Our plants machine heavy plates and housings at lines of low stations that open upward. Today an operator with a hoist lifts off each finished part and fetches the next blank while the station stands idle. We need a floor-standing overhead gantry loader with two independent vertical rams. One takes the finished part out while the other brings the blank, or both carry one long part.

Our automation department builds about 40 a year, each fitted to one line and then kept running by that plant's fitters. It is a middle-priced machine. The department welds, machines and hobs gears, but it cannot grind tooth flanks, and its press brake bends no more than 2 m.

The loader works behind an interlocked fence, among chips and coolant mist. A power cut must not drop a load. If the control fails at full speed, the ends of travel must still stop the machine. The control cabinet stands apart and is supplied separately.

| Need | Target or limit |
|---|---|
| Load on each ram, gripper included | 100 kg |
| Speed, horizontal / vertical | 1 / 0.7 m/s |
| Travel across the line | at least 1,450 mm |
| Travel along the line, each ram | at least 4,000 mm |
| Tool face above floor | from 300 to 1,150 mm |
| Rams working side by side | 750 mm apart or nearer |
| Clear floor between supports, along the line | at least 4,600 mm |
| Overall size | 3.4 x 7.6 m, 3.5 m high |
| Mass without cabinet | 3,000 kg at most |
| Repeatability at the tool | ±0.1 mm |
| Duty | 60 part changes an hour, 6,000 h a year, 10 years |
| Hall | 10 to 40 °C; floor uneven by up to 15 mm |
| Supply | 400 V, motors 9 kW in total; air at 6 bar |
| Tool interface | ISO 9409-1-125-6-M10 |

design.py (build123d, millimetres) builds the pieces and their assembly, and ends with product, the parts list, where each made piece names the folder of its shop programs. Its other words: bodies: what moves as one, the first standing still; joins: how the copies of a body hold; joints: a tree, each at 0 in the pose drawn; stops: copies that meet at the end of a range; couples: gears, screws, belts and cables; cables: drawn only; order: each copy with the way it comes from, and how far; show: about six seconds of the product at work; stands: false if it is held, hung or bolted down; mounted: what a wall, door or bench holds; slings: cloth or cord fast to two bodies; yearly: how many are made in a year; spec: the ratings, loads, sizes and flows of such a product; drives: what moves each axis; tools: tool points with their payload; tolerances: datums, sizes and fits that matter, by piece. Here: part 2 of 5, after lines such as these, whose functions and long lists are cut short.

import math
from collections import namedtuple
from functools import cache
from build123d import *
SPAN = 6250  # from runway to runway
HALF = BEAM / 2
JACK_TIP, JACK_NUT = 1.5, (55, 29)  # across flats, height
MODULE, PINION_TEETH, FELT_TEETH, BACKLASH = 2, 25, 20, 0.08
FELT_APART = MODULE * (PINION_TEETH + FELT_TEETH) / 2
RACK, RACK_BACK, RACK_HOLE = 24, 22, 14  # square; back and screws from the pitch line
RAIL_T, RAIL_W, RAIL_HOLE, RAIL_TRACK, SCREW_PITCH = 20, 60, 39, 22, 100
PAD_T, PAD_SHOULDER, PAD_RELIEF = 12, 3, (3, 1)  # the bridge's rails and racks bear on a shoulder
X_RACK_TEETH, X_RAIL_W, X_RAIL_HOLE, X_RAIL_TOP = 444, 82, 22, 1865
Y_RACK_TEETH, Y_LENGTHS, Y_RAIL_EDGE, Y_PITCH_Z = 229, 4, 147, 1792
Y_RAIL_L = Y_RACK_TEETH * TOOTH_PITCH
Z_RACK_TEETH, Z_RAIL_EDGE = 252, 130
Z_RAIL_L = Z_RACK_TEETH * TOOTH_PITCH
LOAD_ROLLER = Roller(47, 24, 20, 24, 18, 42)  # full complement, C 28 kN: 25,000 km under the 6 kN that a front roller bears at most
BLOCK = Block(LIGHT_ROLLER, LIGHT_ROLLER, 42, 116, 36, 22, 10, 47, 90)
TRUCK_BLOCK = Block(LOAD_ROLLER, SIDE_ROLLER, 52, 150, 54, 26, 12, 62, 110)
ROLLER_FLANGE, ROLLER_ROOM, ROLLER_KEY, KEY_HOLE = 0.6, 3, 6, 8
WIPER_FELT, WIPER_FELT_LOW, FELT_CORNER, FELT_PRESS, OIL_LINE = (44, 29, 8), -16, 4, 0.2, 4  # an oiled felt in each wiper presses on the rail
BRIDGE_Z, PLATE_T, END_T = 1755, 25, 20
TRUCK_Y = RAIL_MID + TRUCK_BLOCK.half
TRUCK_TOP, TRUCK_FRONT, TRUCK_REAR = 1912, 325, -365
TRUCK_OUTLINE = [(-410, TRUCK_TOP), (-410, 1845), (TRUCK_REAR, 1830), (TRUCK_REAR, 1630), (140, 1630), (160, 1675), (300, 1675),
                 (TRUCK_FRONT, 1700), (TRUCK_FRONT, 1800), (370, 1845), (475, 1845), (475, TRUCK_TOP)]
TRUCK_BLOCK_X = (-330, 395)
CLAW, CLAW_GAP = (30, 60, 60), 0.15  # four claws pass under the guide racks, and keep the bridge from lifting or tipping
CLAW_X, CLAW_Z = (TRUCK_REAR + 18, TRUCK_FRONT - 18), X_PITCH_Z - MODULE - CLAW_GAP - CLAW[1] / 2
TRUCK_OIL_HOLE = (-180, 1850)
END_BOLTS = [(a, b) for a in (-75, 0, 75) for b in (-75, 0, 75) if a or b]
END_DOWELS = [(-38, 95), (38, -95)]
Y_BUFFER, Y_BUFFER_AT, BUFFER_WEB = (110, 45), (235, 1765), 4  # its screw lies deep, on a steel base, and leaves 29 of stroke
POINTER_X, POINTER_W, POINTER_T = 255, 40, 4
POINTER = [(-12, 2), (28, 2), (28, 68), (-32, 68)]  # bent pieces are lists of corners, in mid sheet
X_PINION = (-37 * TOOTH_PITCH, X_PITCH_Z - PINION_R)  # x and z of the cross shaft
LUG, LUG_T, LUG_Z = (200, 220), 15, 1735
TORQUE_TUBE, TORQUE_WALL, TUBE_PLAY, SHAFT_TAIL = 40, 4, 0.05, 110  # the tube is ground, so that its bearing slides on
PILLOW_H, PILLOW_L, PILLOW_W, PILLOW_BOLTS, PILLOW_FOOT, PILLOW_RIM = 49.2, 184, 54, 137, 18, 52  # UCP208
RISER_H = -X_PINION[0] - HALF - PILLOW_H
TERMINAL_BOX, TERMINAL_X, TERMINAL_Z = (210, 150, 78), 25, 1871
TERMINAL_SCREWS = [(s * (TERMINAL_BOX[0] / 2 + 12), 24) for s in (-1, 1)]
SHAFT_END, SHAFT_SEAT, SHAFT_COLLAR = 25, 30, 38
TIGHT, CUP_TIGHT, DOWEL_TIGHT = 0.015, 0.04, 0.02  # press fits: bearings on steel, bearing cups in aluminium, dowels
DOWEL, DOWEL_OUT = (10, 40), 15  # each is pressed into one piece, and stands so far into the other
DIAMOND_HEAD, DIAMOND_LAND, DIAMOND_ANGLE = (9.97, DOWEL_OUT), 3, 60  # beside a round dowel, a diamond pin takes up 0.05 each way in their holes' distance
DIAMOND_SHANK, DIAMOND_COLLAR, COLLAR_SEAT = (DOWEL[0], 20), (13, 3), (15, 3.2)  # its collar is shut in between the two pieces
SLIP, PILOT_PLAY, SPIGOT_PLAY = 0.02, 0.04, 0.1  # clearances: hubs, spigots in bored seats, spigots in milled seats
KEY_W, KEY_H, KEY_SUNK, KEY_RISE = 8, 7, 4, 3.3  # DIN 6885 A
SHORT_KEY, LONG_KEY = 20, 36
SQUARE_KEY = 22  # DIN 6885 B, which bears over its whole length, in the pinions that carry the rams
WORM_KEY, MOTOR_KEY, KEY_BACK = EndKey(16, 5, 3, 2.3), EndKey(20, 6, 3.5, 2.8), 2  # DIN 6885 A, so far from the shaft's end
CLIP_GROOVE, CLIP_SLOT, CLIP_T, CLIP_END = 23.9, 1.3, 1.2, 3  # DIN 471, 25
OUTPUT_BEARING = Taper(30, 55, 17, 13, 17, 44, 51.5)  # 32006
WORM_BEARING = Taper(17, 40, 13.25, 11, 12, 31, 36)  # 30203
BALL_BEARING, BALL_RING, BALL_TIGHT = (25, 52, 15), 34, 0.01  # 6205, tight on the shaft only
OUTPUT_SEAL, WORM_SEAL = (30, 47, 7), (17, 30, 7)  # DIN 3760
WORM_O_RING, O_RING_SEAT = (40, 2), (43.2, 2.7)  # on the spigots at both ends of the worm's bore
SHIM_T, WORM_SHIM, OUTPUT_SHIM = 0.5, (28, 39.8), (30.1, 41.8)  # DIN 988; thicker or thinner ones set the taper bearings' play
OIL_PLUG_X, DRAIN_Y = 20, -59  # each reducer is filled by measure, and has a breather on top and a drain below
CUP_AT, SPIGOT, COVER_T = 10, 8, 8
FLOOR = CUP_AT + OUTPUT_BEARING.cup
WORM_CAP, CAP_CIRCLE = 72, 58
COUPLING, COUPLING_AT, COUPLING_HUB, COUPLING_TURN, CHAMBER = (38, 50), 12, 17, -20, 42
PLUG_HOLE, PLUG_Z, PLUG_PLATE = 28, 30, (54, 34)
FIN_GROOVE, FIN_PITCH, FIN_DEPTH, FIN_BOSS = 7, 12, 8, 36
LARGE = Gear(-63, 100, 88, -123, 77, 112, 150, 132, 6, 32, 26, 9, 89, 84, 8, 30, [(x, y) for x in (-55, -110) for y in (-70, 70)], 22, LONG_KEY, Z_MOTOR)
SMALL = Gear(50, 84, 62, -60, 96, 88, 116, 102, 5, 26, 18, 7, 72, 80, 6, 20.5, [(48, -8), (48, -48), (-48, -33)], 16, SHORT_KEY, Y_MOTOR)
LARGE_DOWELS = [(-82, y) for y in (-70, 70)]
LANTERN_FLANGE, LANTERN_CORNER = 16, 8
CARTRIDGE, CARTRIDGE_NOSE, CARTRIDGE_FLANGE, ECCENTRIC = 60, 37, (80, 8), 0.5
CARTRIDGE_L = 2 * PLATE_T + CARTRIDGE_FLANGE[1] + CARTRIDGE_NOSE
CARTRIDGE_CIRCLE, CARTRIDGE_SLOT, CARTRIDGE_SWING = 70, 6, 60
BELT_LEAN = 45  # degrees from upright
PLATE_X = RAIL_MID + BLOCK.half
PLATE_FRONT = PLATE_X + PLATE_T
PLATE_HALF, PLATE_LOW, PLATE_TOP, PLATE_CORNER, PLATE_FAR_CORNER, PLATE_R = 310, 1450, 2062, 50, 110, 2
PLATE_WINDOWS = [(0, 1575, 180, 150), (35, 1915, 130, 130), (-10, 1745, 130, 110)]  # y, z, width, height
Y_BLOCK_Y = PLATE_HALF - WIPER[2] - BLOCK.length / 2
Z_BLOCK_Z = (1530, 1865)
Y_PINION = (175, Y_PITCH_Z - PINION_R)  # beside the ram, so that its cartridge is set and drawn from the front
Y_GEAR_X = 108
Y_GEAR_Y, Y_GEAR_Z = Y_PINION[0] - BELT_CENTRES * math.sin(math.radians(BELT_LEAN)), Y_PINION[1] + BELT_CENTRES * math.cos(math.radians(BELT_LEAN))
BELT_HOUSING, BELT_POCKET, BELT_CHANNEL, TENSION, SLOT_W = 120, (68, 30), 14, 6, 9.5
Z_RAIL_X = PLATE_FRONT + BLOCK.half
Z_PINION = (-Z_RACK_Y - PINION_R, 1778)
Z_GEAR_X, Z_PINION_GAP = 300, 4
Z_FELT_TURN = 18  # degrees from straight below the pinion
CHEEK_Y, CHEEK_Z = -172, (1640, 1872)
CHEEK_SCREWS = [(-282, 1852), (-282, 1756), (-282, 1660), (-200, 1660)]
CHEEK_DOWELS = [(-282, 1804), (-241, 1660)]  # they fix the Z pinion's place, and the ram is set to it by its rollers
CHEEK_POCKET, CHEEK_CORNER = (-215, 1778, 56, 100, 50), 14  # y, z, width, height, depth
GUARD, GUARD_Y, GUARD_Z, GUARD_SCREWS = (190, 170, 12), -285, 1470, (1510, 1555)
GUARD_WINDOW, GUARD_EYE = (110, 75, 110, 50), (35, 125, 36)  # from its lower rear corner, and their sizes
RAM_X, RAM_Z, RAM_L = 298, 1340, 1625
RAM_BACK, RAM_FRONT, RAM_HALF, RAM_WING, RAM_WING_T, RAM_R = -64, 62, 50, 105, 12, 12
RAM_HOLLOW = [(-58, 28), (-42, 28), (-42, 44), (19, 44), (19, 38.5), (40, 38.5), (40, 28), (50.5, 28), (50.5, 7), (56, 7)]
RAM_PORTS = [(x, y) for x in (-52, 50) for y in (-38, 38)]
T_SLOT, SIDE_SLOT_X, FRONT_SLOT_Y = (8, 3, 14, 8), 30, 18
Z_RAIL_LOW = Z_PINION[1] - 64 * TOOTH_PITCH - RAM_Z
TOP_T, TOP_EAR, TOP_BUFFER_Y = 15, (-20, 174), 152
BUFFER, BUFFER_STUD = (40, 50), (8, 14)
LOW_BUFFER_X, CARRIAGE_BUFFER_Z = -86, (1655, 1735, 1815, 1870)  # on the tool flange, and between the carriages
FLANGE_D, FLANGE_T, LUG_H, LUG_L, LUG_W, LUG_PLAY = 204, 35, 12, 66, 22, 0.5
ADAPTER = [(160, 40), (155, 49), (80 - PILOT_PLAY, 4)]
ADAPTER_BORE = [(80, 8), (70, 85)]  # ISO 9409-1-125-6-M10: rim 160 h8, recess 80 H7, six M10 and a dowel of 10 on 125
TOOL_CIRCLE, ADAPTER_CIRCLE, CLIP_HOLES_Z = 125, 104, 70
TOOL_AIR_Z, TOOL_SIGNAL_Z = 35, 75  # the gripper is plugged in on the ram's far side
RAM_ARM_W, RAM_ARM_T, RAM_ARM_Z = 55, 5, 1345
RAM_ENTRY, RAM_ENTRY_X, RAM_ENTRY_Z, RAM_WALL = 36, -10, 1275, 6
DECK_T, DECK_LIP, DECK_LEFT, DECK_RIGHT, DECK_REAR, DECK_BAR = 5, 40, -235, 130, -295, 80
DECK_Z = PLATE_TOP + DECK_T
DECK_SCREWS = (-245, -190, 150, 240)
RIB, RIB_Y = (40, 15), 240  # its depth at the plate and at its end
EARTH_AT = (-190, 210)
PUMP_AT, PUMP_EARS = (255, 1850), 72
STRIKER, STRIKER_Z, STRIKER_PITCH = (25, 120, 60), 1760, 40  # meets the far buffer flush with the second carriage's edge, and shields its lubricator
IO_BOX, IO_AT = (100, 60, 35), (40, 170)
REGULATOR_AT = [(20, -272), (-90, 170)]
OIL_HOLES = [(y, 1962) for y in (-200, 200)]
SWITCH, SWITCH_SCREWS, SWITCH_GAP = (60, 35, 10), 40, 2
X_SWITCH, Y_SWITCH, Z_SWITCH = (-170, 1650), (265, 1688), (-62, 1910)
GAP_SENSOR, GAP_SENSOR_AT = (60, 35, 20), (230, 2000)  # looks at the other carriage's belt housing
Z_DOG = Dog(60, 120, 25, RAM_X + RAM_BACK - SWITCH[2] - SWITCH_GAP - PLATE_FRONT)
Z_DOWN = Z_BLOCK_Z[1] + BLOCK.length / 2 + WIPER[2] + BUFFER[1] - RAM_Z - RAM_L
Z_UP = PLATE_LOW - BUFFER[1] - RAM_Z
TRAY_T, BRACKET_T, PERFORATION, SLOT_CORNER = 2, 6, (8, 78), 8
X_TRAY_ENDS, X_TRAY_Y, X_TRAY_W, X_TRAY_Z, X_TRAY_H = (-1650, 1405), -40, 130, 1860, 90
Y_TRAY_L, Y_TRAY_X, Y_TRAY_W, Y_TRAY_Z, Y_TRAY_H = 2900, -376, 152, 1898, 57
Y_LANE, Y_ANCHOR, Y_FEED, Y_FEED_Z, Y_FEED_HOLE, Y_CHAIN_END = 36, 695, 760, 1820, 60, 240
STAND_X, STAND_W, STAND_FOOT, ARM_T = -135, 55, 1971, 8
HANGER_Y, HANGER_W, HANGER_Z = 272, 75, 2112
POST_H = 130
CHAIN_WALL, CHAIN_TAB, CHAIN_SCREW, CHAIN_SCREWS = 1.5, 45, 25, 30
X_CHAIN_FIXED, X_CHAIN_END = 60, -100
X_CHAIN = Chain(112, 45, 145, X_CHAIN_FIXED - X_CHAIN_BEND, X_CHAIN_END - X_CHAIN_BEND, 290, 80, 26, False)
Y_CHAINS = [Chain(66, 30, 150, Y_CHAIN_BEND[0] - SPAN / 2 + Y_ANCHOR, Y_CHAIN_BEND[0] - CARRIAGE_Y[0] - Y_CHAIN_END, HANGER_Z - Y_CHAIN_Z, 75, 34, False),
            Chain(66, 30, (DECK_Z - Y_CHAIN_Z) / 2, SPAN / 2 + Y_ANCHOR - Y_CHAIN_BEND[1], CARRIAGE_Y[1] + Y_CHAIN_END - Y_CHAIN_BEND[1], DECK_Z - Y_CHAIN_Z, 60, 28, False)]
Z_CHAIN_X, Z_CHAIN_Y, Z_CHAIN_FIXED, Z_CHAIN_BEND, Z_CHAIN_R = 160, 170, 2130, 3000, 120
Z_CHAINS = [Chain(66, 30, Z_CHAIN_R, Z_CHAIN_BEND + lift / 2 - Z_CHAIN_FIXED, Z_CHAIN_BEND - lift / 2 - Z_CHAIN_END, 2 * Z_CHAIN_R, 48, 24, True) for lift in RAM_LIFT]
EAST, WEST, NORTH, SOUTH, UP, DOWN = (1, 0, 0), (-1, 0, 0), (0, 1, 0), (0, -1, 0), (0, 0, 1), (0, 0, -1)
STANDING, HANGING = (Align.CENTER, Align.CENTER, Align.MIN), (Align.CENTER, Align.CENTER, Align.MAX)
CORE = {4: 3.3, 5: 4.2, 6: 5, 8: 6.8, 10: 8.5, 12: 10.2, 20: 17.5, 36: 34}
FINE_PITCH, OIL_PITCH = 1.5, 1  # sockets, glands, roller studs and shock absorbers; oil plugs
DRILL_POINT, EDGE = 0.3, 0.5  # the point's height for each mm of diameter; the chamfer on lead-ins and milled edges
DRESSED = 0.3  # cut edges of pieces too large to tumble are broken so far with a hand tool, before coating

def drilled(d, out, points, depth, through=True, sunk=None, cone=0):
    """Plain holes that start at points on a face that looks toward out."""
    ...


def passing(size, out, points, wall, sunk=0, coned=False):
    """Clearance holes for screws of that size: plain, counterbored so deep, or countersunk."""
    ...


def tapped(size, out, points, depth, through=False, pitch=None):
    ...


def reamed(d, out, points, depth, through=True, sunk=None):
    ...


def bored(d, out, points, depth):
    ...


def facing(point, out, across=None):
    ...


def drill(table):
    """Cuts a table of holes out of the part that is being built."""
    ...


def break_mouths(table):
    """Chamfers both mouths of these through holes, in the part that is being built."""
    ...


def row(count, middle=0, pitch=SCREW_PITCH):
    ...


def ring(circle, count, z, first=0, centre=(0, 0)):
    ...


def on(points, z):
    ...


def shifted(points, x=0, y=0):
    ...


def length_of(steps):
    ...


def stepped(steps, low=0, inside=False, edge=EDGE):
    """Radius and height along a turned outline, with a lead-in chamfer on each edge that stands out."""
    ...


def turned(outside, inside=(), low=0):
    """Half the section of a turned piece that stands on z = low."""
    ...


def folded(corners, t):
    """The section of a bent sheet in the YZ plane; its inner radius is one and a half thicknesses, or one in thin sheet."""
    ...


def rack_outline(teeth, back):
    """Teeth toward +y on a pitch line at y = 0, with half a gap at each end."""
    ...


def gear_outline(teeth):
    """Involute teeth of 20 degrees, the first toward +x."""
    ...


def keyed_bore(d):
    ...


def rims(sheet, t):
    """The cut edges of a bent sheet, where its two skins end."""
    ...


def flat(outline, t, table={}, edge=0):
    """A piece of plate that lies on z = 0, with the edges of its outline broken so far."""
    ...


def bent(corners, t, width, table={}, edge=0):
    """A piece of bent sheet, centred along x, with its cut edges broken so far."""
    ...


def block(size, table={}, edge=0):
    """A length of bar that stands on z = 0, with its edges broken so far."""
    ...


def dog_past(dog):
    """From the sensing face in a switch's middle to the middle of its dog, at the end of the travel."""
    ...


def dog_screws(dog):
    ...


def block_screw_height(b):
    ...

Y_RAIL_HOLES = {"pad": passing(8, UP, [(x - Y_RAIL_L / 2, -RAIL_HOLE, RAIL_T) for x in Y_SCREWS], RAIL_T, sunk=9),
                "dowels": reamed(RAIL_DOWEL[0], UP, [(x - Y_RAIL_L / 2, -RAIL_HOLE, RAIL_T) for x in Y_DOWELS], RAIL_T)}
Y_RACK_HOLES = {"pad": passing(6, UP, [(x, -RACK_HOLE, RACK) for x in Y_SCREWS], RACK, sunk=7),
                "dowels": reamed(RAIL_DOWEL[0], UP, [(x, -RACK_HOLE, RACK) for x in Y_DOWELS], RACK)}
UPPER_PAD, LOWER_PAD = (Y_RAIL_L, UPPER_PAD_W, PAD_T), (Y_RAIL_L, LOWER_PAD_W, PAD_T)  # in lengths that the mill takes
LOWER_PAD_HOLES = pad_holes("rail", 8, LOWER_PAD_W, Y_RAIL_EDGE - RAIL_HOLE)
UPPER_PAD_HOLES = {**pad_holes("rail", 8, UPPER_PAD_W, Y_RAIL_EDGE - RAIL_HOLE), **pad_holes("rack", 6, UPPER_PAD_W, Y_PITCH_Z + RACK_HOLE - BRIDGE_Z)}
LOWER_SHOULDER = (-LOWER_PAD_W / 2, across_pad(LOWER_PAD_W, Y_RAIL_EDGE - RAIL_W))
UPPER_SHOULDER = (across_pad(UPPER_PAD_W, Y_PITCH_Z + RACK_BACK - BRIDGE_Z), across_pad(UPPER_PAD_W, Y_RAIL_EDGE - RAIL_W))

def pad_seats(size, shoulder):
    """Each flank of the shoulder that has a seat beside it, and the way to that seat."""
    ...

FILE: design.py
def bridge_pad(size, shoulder, table):
    with BuildPart() as pad:
        Box(*size, align=STANDING)
        with Locations((0, shoulder[0], PAD_T)):
            Box(size[0], shoulder[1] - shoulder[0], PAD_SHOULDER, align=(Align.CENTER, Align.MIN, Align.MIN))
        with Locations(*[(0, y + way * PAD_RELIEF[0] / 2, PAD_T) for y, way in pad_seats(size, shoulder)]):
            Box(size[0], *PAD_RELIEF, align=HANGING, mode=Mode.SUBTRACT)
        drill(table)
    return pad.part


def make_upper_pad():
    return bridge_pad(UPPER_PAD, UPPER_SHOULDER, UPPER_PAD_HOLES)


def make_lower_pad():
    return bridge_pad(LOWER_PAD, LOWER_SHOULDER, LOWER_PAD_HOLES)


def rail(length, table):
    with BuildPart() as bar:
        Box(length, RAIL_W, RAIL_T, align=(Align.CENTER, Align.MAX, Align.MIN))
        drill(table)
    return bar.part


def make_bridge_rail():
    return rail(Y_RAIL_L, Y_RAIL_HOLES)


def make_bridge_rack():
    return flat(rack_outline(Y_RACK_TEETH, RACK_BACK), RACK, Y_RACK_HOLES)


# A truck lies in its own XY plane as seen from the near side, with y from the bridge's centre; both ends take the same plate
CARTRIDGE_SEAT = (X_PINION[0] + ECCENTRIC, X_PINION[1] - BRIDGE_Z)
ARM_SCREWS, POINTER_SCREWS, CLAW_SCREWS = row(2, STAND_X, 36), row(2, POINTER_X, 22), row(2, 0, 30)


def on_plate(points):
    """Places on a truck or a carriage plate, from their heights above the floor."""
    return on(shifted(points, y=-BRIDGE_Z), PLATE_T)


def through_truck(size, points):
    return tapped(size, UP, on_plate(points), PLATE_T, True)


TRUCK_HOLES = {
    "bridge": passing(12, UP, on(END_BOLTS, PLATE_T), PLATE_T),
    "dowels": reamed(DOWEL[0] - DOWEL_TIGHT, UP, on(END_DOWELS, PLATE_T), PLATE_T),
    "blocks": through_truck(TRUCK_BLOCK.screw, [(x, X_RAIL_TOP + block_screw_height(TRUCK_BLOCK)) for c in TRUCK_BLOCK_X for x in row(2, c, 2 * TRUCK_BLOCK.screw_at)]),
    "keys": drilled(KEY_HOLE, UP, on_plate([(x, X_RAIL_TOP + LOAD_ROLLER.d / 2) for c in TRUCK_BLOCK_X for x in row(2, c, 2 * TRUCK_BLOCK.stagger)]), PLATE_T),
    "claws": passing(10, UP, on_plate([(x, CLAW_Z + z) for x in CLAW_X for z in CLAW_SCREWS]), PLATE_T),
    "oil": drilled(3 * OIL_LINE, UP, on_plate([TRUCK_OIL_HOLE]), PLATE_T),
    "buffer": through_truck(12, [Y_BUFFER_AT]),
    "seat": bored(CARTRIDGE, UP, on([CARTRIDGE_SEAT], PLATE_T), PLATE_T),
    "cartridge": tapped(5, UP, ring(CARTRIDGE_CIRCLE, 4, PLATE_T, 45, CARTRIDGE_SEAT), PLATE_T, True),
    "felt": through_truck(8, [(X_PINION[0], X_PINION[1] - FELT_APART)]),
    "switch": through_truck(5, [(x, X_SWITCH[1]) for x in row(2, X_SWITCH[0], SWITCH_SCREWS)]),
    "top": tapped(6, NORTH, [(x, TRUCK_TOP - BRIDGE_Z, PLATE_T / 2) for x in ARM_SCREWS + POINTER_SCREWS], 14),
    "box": through_truck(6, shifted(TERMINAL_SCREWS, TERMINAL_X, TERMINAL_Z))}
TRUCK_OPEN_HOLES = {name: TRUCK_HOLES[name] for name in ("keys", "oil", "seat")}


def make_truck():
    with BuildPart() as truck:
        with BuildSketch() as outline:
            Polygon(*shifted(TRUCK_OUTLINE, y=-BRIDGE_Z), align=None)
            fillet(outline.vertices(), 10)
        extrude(amount=PLATE_T, dir=UP)
        chamfer(truck.edges().filter_by(Plane.XY), EDGE)
        drill(TRUCK_HOLES)
        break_mouths(TRUCK_OPEN_HOLES)
    return truck.part


CLAW_HOLES = {"truck": tapped(10, DOWN, [(0, y, 0) for y in CLAW_SCREWS], 20)}


def make_claw():
    """Set to its gap with a feeler gauge, in the clearance of its screws."""
    return block(CLAW, CLAW_HOLES)


POINTER_HOLES = {"truck": passing(6, UP, [(x - POINTER_X, 0, POINTER_T) for x in POINTER_SCREWS], POINTER_T),
                 "key": drilled(8, UP, [(x - POINTER_X, 0, POINTER[-1][1] + POINTER_T / 2) for x in POINTER_SCREWS], POINTER_T)}


def make_squaring_pointer():
    """Marks where each truck stands when the bridge is square."""
    return bent(POINTER, POINTER_T, POINTER_W, POINTER_HOLES)


X_CHAIN_Z = X_TRAY_Z + TRAY_T
CHAIN_ARM = [(TRUCK_Y + PLATE_T, TRUCK_TOP + ARM_T / 2), (160, TRUCK_TOP + ARM_T / 2), (160, STAND_FOOT - ARM_T / 2), (-112, STAND_FOOT - ARM_T / 2)]
CHAIN_ARM = shifted(CHAIN_ARM, y=-TRUCK_TOP)
CHAIN_ARM_HOLES = {"truck": passing(6, UP, [(x - STAND_X, TRUCK_Y + PLATE_T / 2, ARM_T) for x in ARM_SCREWS], ARM_T)}
STAND_H = X_CHAIN_Z + X_CHAIN.rise - STAND_FOOT
STAND = [(y, z) for y, heights in ((-58, (0, STAND_H - BRACKET_T / 2)), (58, (STAND_H - BRACKET_T / 2, 0))) for z in heights]
STAND_HOLES = {"chain": tapped(5, UP, [(X_CHAIN_END - CHAIN_SCREW - STAND_X, y, STAND_H) for y in row(2, 0, CHAIN_SCREWS)], BRACKET_T, True)}


def make_chain_arm():
    return bent(CHAIN_ARM, ARM_T, STAND_W, CHAIN_ARM_HOLES, DRESSED)


def make_chain_stand():
    return bent(STAND, BRACKET_T, STAND_W, STAND_HOLES)


# The lug lies in the X reducer's own frame, behind its back face
LUG_HOLES = {"reducer": passing(8, DOWN, on(LARGE.mounts, 0), LUG_T), "shaft": drilled(50, DOWN, [(0, 0, 0)], LUG_T)}


def make_drive_lug():
    with BuildSketch() as outline:
        with Locations((LUG_Z - X_PINION[1], X_PINION[0] + HALF)):
            Rectangle(*LUG[::-1], align=(Align.CENTER, Align.MIN))
        fillet(outline.vertices().group_by(Axis.Y)[-1], 12)
    return flat(outline.sketch, LUG_T, LUG_HOLES)


X_OUTPUT_HALF = 115
TORQUE_TUBE_Y = TRUCK_Y + SHAFT_TAIL + 2
TORQUE_TUBE_L = SPAN / 2 - X_OUTPUT_HALF - 2 - TORQUE_TUBE_Y


def make_torque_tube():
    with BuildPart() as tube:
        with BuildSketch():
            Circle((TORQUE_TUBE - TUBE_PLAY) / 2)
            Circle(TORQUE_TUBE / 2 - TORQUE_WALL, mode=Mode.SUBTRACT)
        extrude(amount=TORQUE_TUBE_L)
    return tube.part


RISER = (PILLOW_L, PILLOW_W, RISER_H)
RISER_HOLES = {"bolts": passing(10, UP, [(x, 0, RISER_H) for x in row(2, 0, PILLOW_BOLTS)], RISER_H)}


def make_bearing_riser():
    return block(RISER, RISER_HOLES)


# ================================================================ reducers
def neck_screws(g):
    return [(a * g.neck_at, b * g.neck_at) for a in (-1, 1) for b in (-1, 1)]


def oil_holes(g):
    """The large housing stands two ways up, and has a hole on top for each."""
    inside = lambda d, off=0: math.sqrt((d / 2) ** 2 - (off + 5) ** 2)
    port = lambda out, x, y, wall: tapped(10, out, [(x, y, g.deep / 2)], math.ceil(wall), True, OIL_PITCH)
    table = {"filler": port(NORTH, -math.copysign(OIL_PLUG_X, g.worm), g.high, g.high - inside(g.cavity, OIL_PLUG_X))}
    if g is SMALL:
        return {**table, "drain": port(SOUTH, 0, -g.high, g.high - inside(g.cavity))}
    return {**table, "second filler": port(EAST, g.x1, 0, g.x1 - inside(g.cavity)), "drain": port(WEST, g.x0, DRAIN_Y, g.worm - g.x0 - inside(WORM_BEARING.outer))}


def housing_holes(g):
    table = {"cover": tapped(g.screw, UP, ring(g.circle, 6, g.deep), 2 * g.screw + 2),
             "mount": tapped(8, DOWN, on(g.mounts, 0), g.thread),
             "lantern": tapped(g.neck_screw, NORTH, [(g.worm + x, g.high, g.deep / 2 + z) for x, z in neck_screws(g)], 2 * g.neck_screw + 2),
             "cap": tapped(5, SOUTH, [(g.worm + x, -g.high, g.deep / 2 + z) for x, z, _ in ring(CAP_CIRCLE, 4, 0, 45)], 10),
             **oil_holes(g)}
    if g is LARGE:
        table["dowels"] = reamed(DOWEL[0], DOWN, on(LARGE_DOWELS, 0), DOWEL_OUT + 2, False)
    return table


def housing_bore(g):
    return [(OUTPUT_SEAL[1], CUP_AT), (OUTPUT_BEARING.outer - CUP_TIGHT, OUTPUT_BEARING.cup), (g.cavity, g.deep - FLOOR)]


def finned_side(g):
    return g.x0 if g.worm < 0 else g.x1


def fin_grooves(g):
    """Two grooves at the top and two at the bottom run through; those between them stop at a plain boss. Middles of both kinds, and the length of the short ones."""
    ys, run = row(g.fins, pitch=FIN_PITCH), (g.deep - FIN_BOSS) / 2 + FIN_GROOVE
    return [(y, g.deep / 2) for y in ys[:2] + ys[-2:]], [(y, z) for y in ys[2:-2] for z in row(2, g.deep / 2, FIN_BOSS + run)], run


def housing(g):
    through, short, run = fin_grooves(g)
    with BuildPart() as case:
        with Locations((g.x0, 0, 0)):
            Box(g.x1 - g.x0, 2 * g.high, g.deep, align=(Align.MIN, Align.CENTER, Align.MIN))
        with BuildSketch(Plane.XZ):  # seal, bearing seat and the wheel's room
            Polygon((0, 0), *stepped(housing_bore(g), inside=True), (0, g.deep), align=None)
        revolve(axis=Axis.Z, mode=Mode.SUBTRACT)
        with BuildSketch(Plane((g.worm, -g.high, g.deep / 2), x_dir=EAST, z_dir=UP)):  # the worm's bore
            Polygon((0, 0), *stepped([O_RING_SEAT, (WORM_BEARING.outer, 2 * (g.high - O_RING_SEAT[1])), O_RING_SEAT], inside=True), (0, 2 * g.high), align=None)
        revolve(axis=Axis((g.worm, 0, g.deep / 2), NORTH), mode=Mode.SUBTRACT)
        with BuildSketch(Plane.YZ.offset(finned_side(g))):
            with Locations(*through):
                Rectangle(FIN_GROOVE, g.deep)
            with Locations(*short):
                SlotOverall(run, FIN_GROOVE, rotation=90)
        extrude(amount=FIN_DEPTH, both=True, mode=Mode.SUBTRACT)
        drill(housing_holes(g))
    return case.part


def make_large_housing():
    return housing(LARGE)


def make_small_housing():
    return housing(SMALL)


O_RING_CORD, O_RING_AT = 3, 12


def cover_steps(g):
    """Outside and inside of a cover, from the end of its spigot."""
    return [(g.cavity - SPIGOT_PLAY, FLOOR), (g.cover, COVER_T)], [(OUTPUT_BEARING.outer - CUP_TIGHT, OUTPUT_BEARING.cup), (OUTPUT_SEAL[1], CUP_AT + COVER_T)]


def cover_groove(g):
    """Diameter, start and width of the O-ring's groove."""
    return g.cavity - 1.6 * O_RING_CORD, O_RING_AT, 4


def cover_holes(g):
    return {"housing": passing(g.screw, UP, ring(g.circle, 6, FLOOR + COVER_T), COVER_T, coned=True)}


def groove(d, low, width, over):
    with BuildSketch(Plane.XZ) as section:
        with Locations((d / 2, low)):
            Rectangle((over - d) / 2 + 1, width, align=(Align.MIN, Align.MIN))
    return section.sketch


def cover(g):
    with BuildPart() as lid:
        revolve(turned(*cover_steps(g)), Axis.Z)
        revolve(groove(*cover_groove(g), g.cavity), Axis.Z, mode=Mode.SUBTRACT)
        drill(cover_holes(g))
    return lid.part


def make_large_cover():
    return cover(LARGE)


def make_small_cover():
    return cover(SMALL)


WORM_SPIGOT = WORM_BEARING.outer - PILOT_PLAY
WORM_CAP_STEPS = [(WORM_SPIGOT, SPIGOT - SHIM_T), (WORM_CAP, 6)]
WORM_CAP_HOLES = {"housing": passing(5, UP, ring(CAP_CIRCLE, 4, length_of(WORM_CAP_STEPS), 45), WORM_CAP_STEPS[1][1], coned=True)}


def make_worm_cap():
    with BuildPart() as cap:
        revolve(turned(WORM_CAP_STEPS), Axis.Z)
        drill(WORM_CAP_HOLES)
    return cap.part


def lantern_bore(g):
    recess = g.motor.spigot_l + 1
    return [(WORM_SEAL[1], SPIGOT + 6), (CHAMBER, g.lantern - 6 - recess), (g.motor.spigot + PILOT_PLAY, recess)]


def lantern_holes(g):
    floor = g.lantern - lantern_bore(g)[-1][1]
    return {"housing": passing(g.neck_screw, UP, on(neck_screws(g), floor), floor, sunk=g.neck_screw + 1)._replace(sunk=(1.5 * g.neck_screw + 2, g.neck_screw + 1)),
            "motor": tapped(g.motor.screw, UP, ring(g.motor.circle, 4, g.lantern, 45), LANTERN_FLANGE if g.neck < g.motor.frame else 14, g.neck < g.motor.frame),
            "plug": drilled(PLUG_HOLE, SOUTH, [(0, -g.neck / 2, PLUG_Z)], g.neck / 2 - 12)}


def square(side, corner):
    with BuildSketch() as outline:
        Rectangle(side, side)
        chamfer(outline.vertices(), corner)
    return outline.sketch


def lantern(g):
    with BuildPart() as neck:
        extrude(square(g.neck, LANTERN_CORNER / 2), amount=g.lantern)
        if g.neck < g.motor.frame:
            extrude(Pos(0, 0, g.lantern) * square(g.motor.frame, LANTERN_CORNER), amount=-LANTERN_FLANGE)
        Cylinder(WORM_SPIGOT / 2, SPIGOT, align=HANGING)
        chamfer(neck.edges().group_by(Axis.Z)[0], EDGE)
        with BuildSketch(Plane.XZ):
            Polygon((0, -SPIGOT), *stepped(lantern_bore(g), -SPIGOT, True), (0, g.lantern), align=None)
        revolve(axis=Axis.Z, mode=Mode.SUBTRACT)
        drill(lantern_holes(g))
    return neck.part


def make_large_lantern():
    return lantern(LARGE)


def make_small_lantern():
    return lantern(SMALL)


# Shafts lie along z with their keyways toward +x: steps, start, the keyways' middles and lengths, the starts of the circlip grooves
Shaft = namedtuple("Shaft", "steps low keys clips")
HUB_W, CONE_AT, COLLAR_L = RACK, CUP_AT + OUTPUT_BEARING.width, 6
END_FIT = SHAFT_END - SLIP


def output_shaft(g, stub, neck, tail=0, key=SHORT_KEY):
    """A stub for a pinion, pulley or sleeve, so far behind the housing; then seal, bearing, collar, wheel, bearing and seal."""
    seat, wheel, hub = SHAFT_SEAT + TIGHT, CONE_AT + COLLAR_L, bool(key)
    steps = [(END_FIT, stub), (seat, neck + CONE_AT), (SHAFT_COLLAR, COLLAR_L), (seat, g.deep + COVER_T - wheel)] + [(END_FIT, tail)] * bool(tail)
    return Shaft(steps, -neck - stub, [((wheel + g.deep - CONE_AT) / 2, g.key)] + [(-neck - HUB_W / 2, key)] * hub, [-neck - HUB_W - CLIP_SLOT] * hub)


def pinion_shaft(hubs, behind, nose=0, tail=0):
    """z = 0 is the back of the plate that carries it. The hubs end so far behind it, and the cartridge begins at its nose."""
    seat, land, end = BALL_BEARING[0] + BALL_TIGHT, BALL_BEARING[2] + 1, CARTRIDGE_L - nose
    low = -behind - hubs * HUB_W
    steps = [(END_FIT, CLIP_END + hubs * HUB_W), (31, behind - nose), (seat, land), (BALL_BEARING[0] - 0.1, CARTRIDGE_L - 2 * land), (seat, land + CLIP_END)]
    steps += [(END_FIT, tail - end - CLIP_END)] * bool(tail)
    return Shaft(steps, low - CLIP_END, [(low + (k + 0.5) * HUB_W, SHORT_KEY) for k in range(hubs)], [low - CLIP_SLOT, end])


X_OUTPUT = output_shaft(LARGE, X_OUTPUT_HALF - LARGE.deep / 2 - COVER_T, COVER_T, X_OUTPUT_HALF - LARGE.deep / 2 - COVER_T, None)
Y_OUTPUT = output_shaft(SMALL, HUB_W + CLIP_END, HALF + PAD_T + RACK - Y_GEAR_X)
Z_OUTPUT = output_shaft(LARGE, HUB_W + CLIP_END, Z_PINION_GAP, key=SQUARE_KEY)
X_PINION_SHAFT = pinion_shaft(1, TRUCK_BLOCK.half - HUB_W / 2, CARTRIDGE_NOSE, SHAFT_TAIL)
Y_PINION_SHAFT = pinion_shaft(2, PLATE_X - HALF - PAD_T - 2 * HUB_W)


def keyways(s):
    """The middle of each keyway's floor, and its length; a square key's runs out through the shaft's end."""
    run_out = CLIP_END + KEY_W / 2
    return [(key_place(s, z) * Pos(-run_out / 2, 0), length + KEY_W + run_out) if length == SQUARE_KEY else (key_place(s, z), length) for z, length in s.keys]


def shaft(s):
    with BuildPart() as bar:
        revolve(turned(s.steps, low=s.low), Axis.Z)
        for low in s.clips:
            revolve(groove(CLIP_GROOVE, low, CLIP_SLOT, SHAFT_END), Axis.Z, mode=Mode.SUBTRACT)
        for floor, length in keyways(s):
            with BuildSketch(Plane(floor)):
                SlotOverall(length, KEY_W)
            extrude(amount=KEY_H, mode=Mode.SUBTRACT)
    return bar.part


def key_place(s, z):
    """The middle of a keyway's floor."""
    d = next(d for k, (d, _) in enumerate(s.steps) if z < s.low + length_of(s.steps[:k + 1]))
    return facing((round(d) / 2 - KEY_SUNK, 0, z), EAST, UP)


def make_x_output_shaft():
    return shaft(X_OUTPUT)


def make_y_output_shaft():
    return shaft(Y_OUTPUT)


def make_z_output_shaft():
    return shaft(Z_OUTPUT)


def make_x_pinion_shaft():
    return shaft(X_PINION_SHAFT)


def make_y_pinion_shaft():
    return shaft(Y_PINION_SHAFT)


def make_pinion():
    with BuildPart() as pinion:
        extrude(gear_outline(PINION_TEETH), amount=HUB_W)
        extrude(keyed_bore(SHAFT_END), amount=HUB_W, mode=Mode.SUBTRACT)
        for z, way in ((0, UP), (HUB_W, DOWN)):
            with Locations(facing((0, 0, z), way)):
                Cone(SHAFT_END / 2 + EDGE, SHAFT_END / 2, EDGE, align=STANDING, mode=Mode.SUBTRACT)
    return pinion.part


CARTRIDGE_STEPS = [(CARTRIDGE - SPIGOT_PLAY, PLATE_T), CARTRIDGE_FLANGE, (CARTRIDGE - SPIGOT_PLAY, PLATE_T + CARTRIDGE_NOSE)]
CARTRIDGE_BORE = [BALL_BEARING[1:], (46, CARTRIDGE_L - 2 * BALL_BEARING[2]), BALL_BEARING[1:]]
CARTRIDGE_SLOTS = [45 + 90 * k - CARTRIDGE_SWING / 2 for k in range(4)]


def make_cartridge():
    """Its bore is off centre, so that turning it in its slots sets the mesh."""
    with BuildPart() as cartridge:
        revolve(turned(CARTRIDGE_STEPS), Axis.Z)
        with BuildSketch(Plane.XZ):
            with Locations((-ECCENTRIC, 0)):
                Polygon((0, 0), *stepped(CARTRIDGE_BORE, inside=True), (0, CARTRIDGE_L), align=None)
        revolve(axis=Axis((-ECCENTRIC, 0, 0), UP), mode=Mode.SUBTRACT)
        with BuildSketch(Plane.XY.offset(PLATE_T)):
            for start in CARTRIDGE_SLOTS:
                SlotArc(Edge.make_circle(CARTRIDGE_CIRCLE / 2, start_angle=start, end_angle=start + CARTRIDGE_SWING), CARTRIDGE_SLOT)
        extrude(amount=CARTRIDGE_FLANGE[1], dir=UP, mode=Mode.SUBTRACT)
    return cartridge.part


# ================================================================ carriage; its plate and cheek have x along the bridge, y up from the bridge's centre, z forward
Z_FELT = (Z_PINION[0] - FELT_APART * math.sin(math.radians(Z_FELT_TURN)), Z_PINION[1] - FELT_APART * math.cos(math.radians(Z_FELT_TURN)))
Y_SEAT = (Y_PINION[0] + ECCENTRIC, Y_PINION[1] - BRIDGE_Z)
Y_GEAR_SLOTS = [(Y_GEAR_Y - x, Y_GEAR_Z + y - BRIDGE_Z) for x, y in SMALL.mounts]
BLOCK_SCREWS = [(y, BRIDGE_Z + b * (Y_RAIL_EDGE + block_screw_height(BLOCK))) for a in (-1, 1) for b in (-1, 1) for y in row(2, a * Y_BLOCK_Y, 2 * BLOCK.screw_at)]
BLOCK_SCREWS += [(a * (Z_RAIL_EDGE + block_screw_height(BLOCK)), z) for a in (-1, 1) for c in Z_BLOCK_Z for z in row(2, c, 2 * BLOCK.screw_at)]
SWITCH_PLACES = [(y, z) for c, z in ((-Y_SWITCH[0], Y_SWITCH[1]), Y_SWITCH, GAP_SENSOR_AT) for y in row(2, c, SWITCH_SCREWS)]
EDGE_ROLLERS = [(a * Y_BLOCK_Y + s * BLOCK.stagger, BRIDGE_Z + s * (Y_RAIL_EDGE + BLOCK.edge.d / 2)) for a in (-1, 1) for s in (-1, 1)]
EDGE_ROLLERS += [(s * (Z_RAIL_EDGE + BLOCK.edge.d / 2), z + s * BLOCK.stagger) for z in Z_BLOCK_Z for s in (-1, 1)]
PUMP_LEAD = (PUMP_AT[0], PUMP_AT[1] - 125)
STRIKER_AT, STRIKER_SCREWS = (PLATE_HALF - STRIKER[0] / 2, STRIKER_Z), [(0, z) for z in row(3, 0, STRIKER_PITCH)]

PLATE_HOLES = {
    "blocks": through_truck(BLOCK.screw, BLOCK_SCREWS),
    "keys": drilled(KEY_HOLE, UP, on_plate(EDGE_ROLLERS), PLATE_T),
    "cheek": through_truck(12, CHEEK_SCREWS),
    "dowels": reamed(DOWEL[0], UP, on_plate(CHEEK_DOWELS), PLATE_T),
    "oil": drilled(3 * OIL_LINE, UP, on_plate(OIL_HOLES), PLATE_T),
    "ram switch": passing(5, DOWN, [(y, Z_SWITCH[1] - BRIDGE_Z, 0) for y in row(2, Z_SWITCH[0], SWITCH_SCREWS)], PLATE_T),
    "lead": drilled(14, UP, on_plate([PUMP_LEAD]), PLATE_T),
    "guard": passing(6, DOWN, [(GUARD_Y - GUARD[2] / 2, z - BRIDGE_Z, 0) for z in GUARD_SCREWS], PLATE_T, sunk=7),
    "seat": bored(CARTRIDGE, UP, on([Y_SEAT], PLATE_T), PLATE_T),
    "cartridge": tapped(5, UP, ring(CARTRIDGE_CIRCLE, 4, PLATE_T, 45, Y_SEAT), PLATE_T, True),
    "felts": through_truck(8, [(Y_PINION[0], Y_PINION[1] - FELT_APART), Z_FELT]),
    "switches": through_truck(5, SWITCH_PLACES),
    "pump": through_truck(6, [(y, PUMP_AT[1]) for y in row(2, PUMP_AT[0], PUMP_EARS)]),
    "striker": through_truck(10, shifted(STRIKER_SCREWS, *STRIKER_AT)),
    "deck": tapped(6, NORTH, [(y, PLATE_TOP - BRIDGE_Z, PLATE_T / 2) for y in DECK_SCREWS], 14),
    "buffer": tapped(BUFFER_STUD[0], EAST, [(PLATE_HALF, z - BRIDGE_Z, PLATE_T / 2) for z in CARRIAGE_BUFFER_Z], BUFFER_STUD[1] + 3)}
PLATE_OPEN_HOLES = {name: PLATE_HOLES[name] for name in ("keys", "oil", "lead", "seat")}
PLATE_OUTLINE = shifted([(PLATE_HALF - PLATE_FAR_CORNER, PLATE_LOW), (PLATE_HALF, PLATE_LOW + PLATE_FAR_CORNER), (PLATE_HALF, PLATE_TOP - PLATE_CORNER),
                         (PLATE_HALF - PLATE_CORNER, PLATE_TOP), (PLATE_CORNER - PLATE_HALF, PLATE_TOP), (-PLATE_HALF, PLATE_TOP - PLATE_CORNER),
                         (-PLATE_HALF, PLATE_LOW + PLATE_CORNER), (PLATE_CORNER - PLATE_HALF, PLATE_LOW)], y=-BRIDGE_Z)


def make_carriage_plate():
    with BuildPart() as plate:
        with BuildSketch() as outline:
            Polygon(*PLATE_OUTLINE, align=None)
            fillet(outline.vertices(), PLATE_R)
            for y, z, width, height in PLATE_WINDOWS:
                with Locations((y, z - BRIDGE_Z)):
                    RectangleRounded(width, height, 20, mode=Mode.SUBTRACT)
            with Locations(*Y_GEAR_SLOTS):  # the Y reducer slides up in these to tighten its belt; a key reaches the innermost screw over the lowered ram
                SlotCenterToCenter(TENSION, SLOT_W, rotation=90, mode=Mode.SUBTRACT)
        extrude(amount=PLATE_T)
        chamfer(plate.edges().filter_by(Plane.XY), EDGE)
        drill(PLATE_HOLES)
        break_mouths(PLATE_OPEN_HOLES)
    return plate.part


CHEEK = (PLATE_HALF + CHEEK_Y, CHEEK_Z[1] - CHEEK_Z[0], Z_GEAR_X - PLATE_FRONT)
CHEEK_AT = ((CHEEK_Y - PLATE_HALF) / 2, sum(CHEEK_Z) / 2)
CHEEK_AXIS = (Z_PINION[0] - CHEEK_AT[0], Z_PINION[1] - CHEEK_AT[1])


def dowel_seats(out, points):
    return reamed(DOWEL[0] - DOWEL_TIGHT, out, points, DOWEL[1] - DOWEL_OUT + 1, False)


CHEEK_HOLES = {"reducer": passing(8, DOWN, on(shifted(LARGE.mounts, *CHEEK_AXIS), 0), CHEEK[2], sunk=10),
               "plate": passing(12, UP, on(shifted(CHEEK_SCREWS, -CHEEK_AT[0], -CHEEK_AT[1]), CHEEK[2]), CHEEK[2], sunk=13)}
CHEEK_PINS = {"reducer": (UP, *on(shifted(LARGE_DOWELS, *CHEEK_AXIS), CHEEK[2])),
              "plate": (DOWN, *on(shifted(CHEEK_DOWELS, -CHEEK_AT[0], -CHEEK_AT[1]), 0))}
CHEEK_SEATS = {**{f"{mate} dowel": dowel_seats(out, [dowel]) for mate, (out, dowel, _) in CHEEK_PINS.items()},
               **{f"{mate} diamond pin": dowel_seats(out, [diamond])._replace(sunk=COLLAR_SEAT) for mate, (out, _, diamond) in CHEEK_PINS.items()}}


def make_cheek():
    y, z, width, height, depth = CHEEK_POCKET
    with BuildPart() as cheek:
        Box(*CHEEK, align=STANDING)
        with BuildSketch():
            with Locations((y - CHEEK_AT[0], z - CHEEK_AT[1])):
                RectangleRounded(width, height, CHEEK_CORNER)
        extrude(amount=depth, mode=Mode.SUBTRACT)
        drill(CHEEK_HOLES)
        drill(CHEEK_SEATS)
    return cheek.part


GUARD_HOLES = {"plate": tapped(6, WEST, [(0, z - GUARD_Z, GUARD[2] / 2) for z in GUARD_SCREWS], 14)}


def make_roller_guard():
    with BuildSketch() as outline:
        Rectangle(*GUARD[:2], align=(Align.MIN, Align.MIN))
        fillet(outline.vertices().group_by(Axis.X)[-1], 8)
        with Locations(GUARD_WINDOW[:2]):
            RectangleRounded(*GUARD_WINDOW[2:], 10, mode=Mode.SUBTRACT)
        with Locations(GUARD_EYE[:2]):
            Circle(GUARD_EYE[2] / 2, mode=Mode.SUBTRACT)
    return flat(outline.sketch, GUARD[2], GUARD_HOLES)


STRIKER_HOLES = {"plate": passing(10, UP, on(STRIKER_SCREWS, STRIKER[2]), STRIKER[2], sunk=11)}


def make_striker():
    return block(STRIKER, STRIKER_HOLES)


BELT_HOUSING_L = PLATE_X - Y_GEAR_X
BELT_HOUSING_HOLES = {"reducer": passing(8, DOWN, on(SMALL.mounts, 0), BELT_HOUSING_L), "shaft": drilled(36, DOWN, [(0, 0, 0)], BELT_HOUSING_L)}


BELT_WAY = 270 - BELT_LEAN
BELT_RUNS = row(2, 0, BELT_POCKET[0] - BELT_CHANNEL)


def belt_pocket():
    """Room for the pulley, and a channel for each run of the belt."""
    with BuildSketch() as pocket:
        Circle(BELT_POCKET[0] / 2)
        with Locations(*[Rot(0, 0, BELT_WAY) * Pos(0, y) for y in BELT_RUNS]):
            Rectangle(BELT_HOUSING, BELT_CHANNEL, align=(Align.MIN, Align.CENTER))
    return pocket.sketch


def make_belt_housing():
    with BuildPart() as guard:
        Box(BELT_HOUSING, BELT_HOUSING, BELT_HOUSING_L, align=STANDING)
        extrude(belt_pocket(), amount=BELT_POCKET[1], mode=Mode.SUBTRACT)
        drill(BELT_HOUSING_HOLES)
    return guard.part


# A deck is drawn the way it stands, from the ram's centre line and the top of the carriage plate
DECK = [(DECK_T / 2 - PLATE_HALF, DECK_T - DECK_LIP), (DECK_T / 2 - PLATE_HALF, DECK_T / 2), (PLATE_HALF, DECK_T / 2)]
Y_LANES = (Y_TRAY_X - Y_LANE, Y_TRAY_X + Y_LANE)
IO_SCREWS, REGULATOR_SCREWS = row(2, 0, IO_BOX[0] + 16), row(2, 0, 56)


def deck_holes(k):
    table = {"plate": passing(6, UP, [(PLATE_X + PLATE_T / 2, y, DECK_T) for y in DECK_SCREWS], DECK_T),
             "box": tapped(5, UP, [(IO_AT[0] + x, IO_AT[1], DECK_T) for x in IO_SCREWS], DECK_T, True),
             "regulator": tapped(5, UP, [(REGULATOR_AT[k][0] + x, REGULATOR_AT[k][1], DECK_T) for x in REGULATOR_SCREWS], DECK_T, True),
             "earth": tapped(5, UP, [(*EARTH_AT, DECK_T)], DECK_T, True)}
    if k:
        table["chain"] = tapped(5, UP, [(x, Y_CHAIN_END - CHAIN_SCREW, DECK_T) for x in row(2, Y_LANES[1], CHAIN_SCREWS)], DECK_T, True)
    return table


def deck(k, left, right):
    """Its two arms reach back to x = left and x = right; the first carriage has a bar between their ends."""
    strip, free = PLATE_X + 2, -PLATE_HALF - 10
    with BuildPart() as sheet:
        extrude(folded(DECK, DECK_T), amount=-Y_LANES[0], both=True)
        with BuildSketch(Plane.XY.offset(DECK_T)):
            Polygon((left, free), (PLATE_FRONT, free), (PLATE_FRONT, PLATE_HALF), (right, PLATE_HALF), (right, DECK_RIGHT), (left, DECK_RIGHT) if k else (left, 0), align=None)
            back = left + DECK_BAR if left == right else right - 20
            with Locations((back, DECK_LEFT)):
                RectangleRounded(strip - back, DECK_RIGHT - DECK_LEFT, 10, align=(Align.MIN, Align.MIN), mode=Mode.SUBTRACT)
        extrude(amount=-DECK_LIP, mode=Mode.INTERSECT)
        chamfer(rims(sheet, DECK_T), DRESSED)
        drill(deck_holes(k))
    return sheet.part


def make_first_deck():
    return deck(0, DECK_REAR, DECK_REAR)


def make_second_deck():
    return deck(1, 0, Y_LANES[1] - Y_CHAINS[1].wide / 2)


def make_deck_rib():
    """Its deep end bears on the back of the carriage plate."""
    with BuildSketch() as outline:
        Polygon((DECK_REAR, 0), (DECK_REAR, -RIB[1]), (PLATE_X, -RIB[0]), (PLATE_X, 0), align=None)
    return flat(outline.sketch, DECK_T, edge=DRESSED)


HANGER = [(-DECK_REAR - 65, DECK_T / 2), (-DECK_REAR - 8, DECK_T / 2), (-DECK_REAR - 8, HANGER_Z - DECK_Z - DECK_T / 2), (Y_CHAINS[0].wide / 2 - Y_LANES[0], HANGER_Z - DECK_Z - DECK_T / 2)]
HANGER_HOLES = {"chain": tapped(5, UP, [(Y_CHAIN_END + CHAIN_SCREW - HANGER_Y, y, HANGER_Z - DECK_Z) for y in row(2, -Y_LANES[0], CHAIN_SCREWS)], DECK_T, True)}
POST_HOLES = {"chain": tapped(5, UP, [(x, Z_CHAIN_FIXED + CHAIN_SCREW - DECK_Z, DECK_T) for x in row(2, 0, CHAIN_SCREWS)], DECK_T, True)}


def make_chain_hanger():
    """Carries the first carriage's chain over the second's."""
    return bent(HANGER, DECK_T, HANGER_W, HANGER_HOLES)


def make_chain_post():
    with BuildSketch() as outline:
        Rectangle(Z_CHAINS[0].wide, POST_H, align=(Align.CENTER, Align.MIN))
        fillet(outline.vertices().group_by(Axis.Y)[-1], 6)
    return flat(outline.sketch, DECK_T, POST_HOLES)


# ================================================================ ram; drawn the way it stands, from the tool's axis at the profile's lower end
Z_SCREWS = row(16, Z_RAIL_L / 2)
Z_RAIL_HOLES = {"ram": passing(6, UP, [(x - Z_RAIL_L / 2, -RAIL_HOLE, RAIL_T) for x in Z_SCREWS], RAIL_T, sunk=7)}
Z_RACK_HOLES = {"ram": passing(6, UP, [(x, -RACK_HOLE, RACK) for x in Z_SCREWS], RACK, sunk=7)}
Z_DOG_PAST = dog_past(Z_DOG)
Z_DOGS = [Z_SWITCH[1] - RAM_Z - Z_UP - Z_DOG_PAST, Z_SWITCH[1] - RAM_Z - Z_DOWN + Z_DOG_PAST]
RAM_HOLES = {
    "rails": tapped(6, EAST, [(RAM_BACK + RAM_WING_T, s * (Z_RAIL_EDGE - RAIL_HOLE), Z_RAIL_LOW + z) for s in (-1, 1) for z in Z_SCREWS], RAM_WING_T, True),
    "dogs": tapped(5, WEST, [(RAM_BACK, Z_SWITCH[0], z + d) for z in Z_DOGS for d in dog_screws(Z_DOG)], RAM_WING_T, True),
    "entry": drilled(RAM_ENTRY, NORTH, [(RAM_ENTRY_X, RAM_HALF, RAM_ENTRY_Z)], RAM_WALL),
    "air": tapped(20, NORTH, [(0, RAM_HALF, TOOL_AIR_Z)], RAM_WALL, True, FINE_PITCH),
    "signals": tapped(16, NORTH, [(0, RAM_HALF, TOOL_SIGNAL_Z)], RAM_WALL, True, FINE_PITCH),
    "top": tapped(8, UP, on(RAM_PORTS, RAM_L), 24),
    "foot": tapped(8, DOWN, on(RAM_PORTS, 0), 24)}


def ram_section():
    neck, lip, room, deep = T_SLOT
    slots = [(SIDE_SLOT_X, s * RAM_HALF, 90 - 90 * s) for s in (-1, 1)] + [(RAM_FRONT, s * FRONT_SLOT_Y, -90) for s in (-1, 1)]
    with BuildSketch() as section:
        with Locations((RAM_BACK, 0)):
            Rectangle(RAM_FRONT - RAM_BACK, 2 * RAM_HALF, align=(Align.MIN, Align.CENTER))
            fillet(section.vertices().group_by(Axis.X)[-1], RAM_R)
            Rectangle(RAM_WING_T, 2 * RAM_WING, align=(Align.MIN, Align.CENTER))
        Polygon(*[(x, -y) for x, y in RAM_HOLLOW], *RAM_HOLLOW[::-1], align=None, mode=Mode.SUBTRACT)
        with Locations(*[Location((x, y, 0), turn) for x, y, turn in slots]):  # T-slots, size 8
            Polygon((-neck / 2, 1), (-neck / 2, -lip), (-room / 2, -lip), (-room / 2, -deep), (room / 2, -deep), (room / 2, -lip), (neck / 2, -lip), (neck / 2, 1), align=None, mode=Mode.SUBTRACT)
        with Locations(*RAM_PORTS):
            Circle(CORE[8] / 2, mode=Mode.SUBTRACT)
    return section.sketch


def make_ram_profile():
    return flat(ram_section(), RAM_L, RAM_HOLES)


def make_ram_rail():
    return rail(Z_RAIL_L, Z_RAIL_HOLES)


def make_ram_rack():
    return flat(rack_outline(Z_RACK_TEETH, RACK_BACK), RACK, Z_RACK_HOLES)


TOP_HOLES = {"ram": passing(8, UP, on(RAM_PORTS, TOP_T), TOP_T, coned=True),
             "buffers": tapped(BUFFER_STUD[0], DOWN, [(Z_RAIL_X - RAM_X, y, 0) for y in (-TOP_BUFFER_Y, TOP_BUFFER_Y)], TOP_T, True)}


def make_top_plate():
    side = [(RAM_FRONT + 2, RAM_HALF + 2), (0, RAM_HALF + 2), (-6, RAM_WING + 2), (TOP_EAR[0], RAM_WING + 12), TOP_EAR, (RAM_BACK - 2, TOP_EAR[1])]
    with BuildSketch() as outline:
        Polygon(*side, *[(x, -y) for x, y in side[::-1]], align=None)
        fillet(outline.vertices(), 8)
    return flat(outline.sketch, TOP_T, TOP_HOLES, DRESSED)


# The bracket is drawn with x up, y forward and z along the bridge
RAM_ARM_FACE = Z_CHAIN_X + 2 * Z_CHAIN_R - Z_CHAINS[0].thick / 2 - RAM_X
RAM_ARM = [(SIDE_SLOT_X - 16, RAM_HALF + RAM_ARM_T / 2), (RAM_ARM_FACE - RAM_ARM_T / 2, RAM_HALF + RAM_ARM_T / 2), (RAM_ARM_FACE - RAM_ARM_T / 2, Z_CHAIN_Y + 40)]
RAM_ARM_HOLES = {"ram": passing(6, UP, [(x, SIDE_SLOT_X, RAM_HALF + RAM_ARM_T) for x in row(2, pitch=22)], RAM_ARM_T),
                 "chain": tapped(5, NORTH, [(CHAIN_SCREW - RAM_ARM_W / 2, RAM_ARM_FACE, z) for z in row(2, Z_CHAIN_Y, CHAIN_SCREWS)], RAM_ARM_T, True)}


def make_ram_chain_bracket():
    return bent(RAM_ARM, RAM_ARM_T, RAM_ARM_W, RAM_ARM_HOLES)


FLANGE = [(FLANGE_D, FLANGE_T + LUG_H)]
FLANGE_RECESS = (80, 5)
FLANGE_HOLES = {"ram": passing(8, DOWN, on(RAM_PORTS, -FLANGE_T), FLANGE_T, sunk=15),
                "adapter": tapped(10, DOWN, ring(ADAPTER_CIRCLE, 3, -FLANGE_T), 24),
                "dowel": dowel_seats(DOWN, ring(ADAPTER_CIRCLE, 1, -FLANGE_T, 180)),  # the adapter goes on one way only
                "buffer": tapped(BUFFER_STUD[0], UP, [(LOW_BUFFER_X, 0, 0)], BUFFER_STUD[1] + 3)}


def flange_lugs():
    """Three lugs locate the ram's end."""
    off = LUG_W / 2 + LUG_PLAY
    with BuildSketch() as lugs:
        with Locations((0, RAM_HALF + off), (0, -RAM_HALF - off), Location((RAM_FRONT + off, 0, 0), 90)):
            RectangleRounded(LUG_L, LUG_W, 6)
    return lugs.sketch


def make_tool_flange():
    with BuildPart() as flange:
        Cylinder(FLANGE_D / 2, FLANGE_T, align=HANGING)
        chamfer(flange.edges().group_by(Axis.Z)[0], EDGE)
        extrude(flange_lugs(), amount=LUG_H)
        with BuildSketch(Plane.XZ):
            Polygon((0, -FLANGE_T), *stepped([FLANGE_RECESS, (0, 0)], -FLANGE_T, True)[:3], (0, FLANGE_RECESS[1] - FLANGE_T), align=None)
        revolve(axis=Axis.Z, mode=Mode.SUBTRACT)
        drill(FLANGE_HOLES)
    return flange.part


ADAPTER_H = length_of(ADAPTER[:2])
ADAPTER_HOLES = {"flange": passing(10, DOWN, ring(ADAPTER_CIRCLE, 3, 0), ADAPTER_H, sunk=ADAPTER_H - 40),
                 "tool": tapped(10, DOWN, ring(TOOL_CIRCLE, 6, 0, 30), 22),
                 "dowel": reamed(10, DOWN, ring(TOOL_CIRCLE, 1, 0, 60), 14, False),
                 "clocking": reamed(DOWEL[0], UP, ring(ADAPTER_CIRCLE, 1, ADAPTER_H, 180), DOWEL_OUT + 2, False),
                 **{f"hose clip {k}": tapped(6, (2 * x / ADAPTER[1][0], 2 * y / ADAPTER[1][0], 0), [(x, y, z)], 10) for k, (x, y, z) in enumerate(ring(ADAPTER[1][0], 12, CLIP_HOLES_Z, 15))}}


def make_tool_adapter():
    with BuildPart() as adapter:
        revolve(turned(ADAPTER, ADAPTER_BORE), Axis.Z)
        drill(ADAPTER_HOLES)
    return adapter.part


# ================================================================ bought parts
SCREW_HEAD = {4: (7, 3), 5: (8.5, 4), 6: (10, 5), 8: (13, 6), 10: (16, 8), 12: (18, 10)}  # head, and key across flats
BUTTON_HEAD = {4: (7.6, 2.2, 2.5), 5: (9.5, 2.75, 3)}
NUT = {5: (8, 4.7), 12: (18, 10.8), 18: (27, 15.8), 20: (30, 18), 36: JACK_NUT}
SLOT_NUT = (20, T_SLOT[2] - 0.4, T_SLOT[3] - T_SLOT[1] - 0.4)
SLOT_NUT_HOLES = {"screw": tapped(6, UP, [(0, 0, 0)], SLOT_NUT[2], True)}
WASHER = {8: (8.4, 16, 1.6), 10: (10.5, 25, 4), 20: (21, 37, 3)}


def hexagon(flats, z=0):
    with BuildSketch(Plane.XY.offset(z)) as outline:
        RegularPolygon(flats / 2, 6, major_radius=False)
    return outline.sketch


def lathe(*points):
    """A solid of revolution about z, from radii and heights."""
    with BuildPart() as part:
        with BuildSketch(Plane.XZ):
            Polygon(*points, align=None)
        revolve(axis=Axis.Z)
    return part.part


def socketed(body, flats, top, depth):
    with BuildPart() as screw:
        add(body)
        extrude(hexagon(flats, top), amount=-depth, mode=Mode.SUBTRACT)
    return screw.part


def make_screw(d, length):
    head, key = SCREW_HEAD[d]
    return socketed(lathe((0, -length), (d / 2, -length), (d / 2, 0), (head / 2, 0), (head / 2, d), (0, d)), key, d, 0.55 * d)


def make_button_screw(d, length):
    head, high, key = BUTTON_HEAD[d]
    return socketed(lathe((0, -length), (d / 2, -length), (d / 2, 0), (head / 2, 0), (head * 0.45, high * 0.4), (key * 0.65, high), (0, high)), key, high, 0.6 * high)


def make_countersunk_screw(d, length):
    return socketed(lathe((0, -length), (d / 2, -length), (d / 2, -0.62 * d), (1.12 * d, 0), (0, 0)), SCREW_HEAD[d][1] - 1, 0, 0.4 * d)


def make_set_screw(d, length):
    return socketed(make_rod(d, length), d / 2, 0, 0.6 * d)


def make_rod(d, length):
    return lathe((0, -length), (d / 2 - 0.6, -length), (d / 2, 0.6 - length), (d / 2, 0), (0, 0))


def make_dowel(d, length):
    return lathe((0, 0), (d / 2 - 1, 0), (d / 2, 1), (d / 2, length - 1), (d / 2 - 1, length), (0, length))


def make_diamond_pin():
    """Its collar stands on z = 0; its head is relieved along x, and bears only on two lands across it."""
    (head, head_l), lean = DIAMOND_HEAD, math.tan(math.radians(DIAMOND_ANGLE / 2))
    waist = (DIAMOND_LAND + math.sqrt(head ** 2 - DIAMOND_LAND ** 2) * lean) / 2
    with BuildPart() as pin:
        revolve(turned([DIAMOND_SHANK, DIAMOND_COLLAR, DIAMOND_HEAD], low=-DIAMOND_SHANK[1]), Axis.Z)
        with BuildSketch(Plane.XY.offset(DIAMOND_COLLAR[1])):
            Circle(head)
            Polygon((waist, 0), (0, waist / lean), (-waist, 0), (0, -waist / lean), align=None, mode=Mode.SUBTRACT)
        extrude(amount=head_l, mode=Mode.SUBTRACT)
    return pin.part


def make_nut(d):
    flats, high = NUT[d]
    with BuildPart() as nut:
        extrude(hexagon(flats), amount=high)
        Cylinder(d / 2, high, align=STANDING, mode=Mode.SUBTRACT)
    return nut.part


def make_ring(bore, outer, width):
    return lathe((bore / 2, 0), (outer / 2, 0), (outer / 2, width), (bore / 2, width))


def make_slot_nut():
    with BuildPart() as nut:
        Box(*SLOT_NUT, align=HANGING)
        drill(SLOT_NUT_HOLES)
    return nut.part


def make_key(length, wide=KEY_W, high=KEY_H):
    with BuildPart() as key:
        with BuildSketch():
            SlotOverall(length, wide)
        extrude(amount=high)
    return key.part


def make_end_key(key):
    return make_key(key.length, key.side, key.side)


def end_key_place(key, d, end):
    """The floor of a keyway toward -x, in a shaft that ends at z = end."""
    return facing((key.sunk - d / 2, 0, end - KEY_BACK - key.length / 2), WEST, UP)


def keyed(body, key, d, end):
    with BuildPart() as bar:
        add(body)
        with BuildSketch(Plane(end_key_place(key, d, end))):
            SlotOverall(key.length, key.side)
        extrude(amount=key.side, mode=Mode.SUBTRACT)
    return bar.part
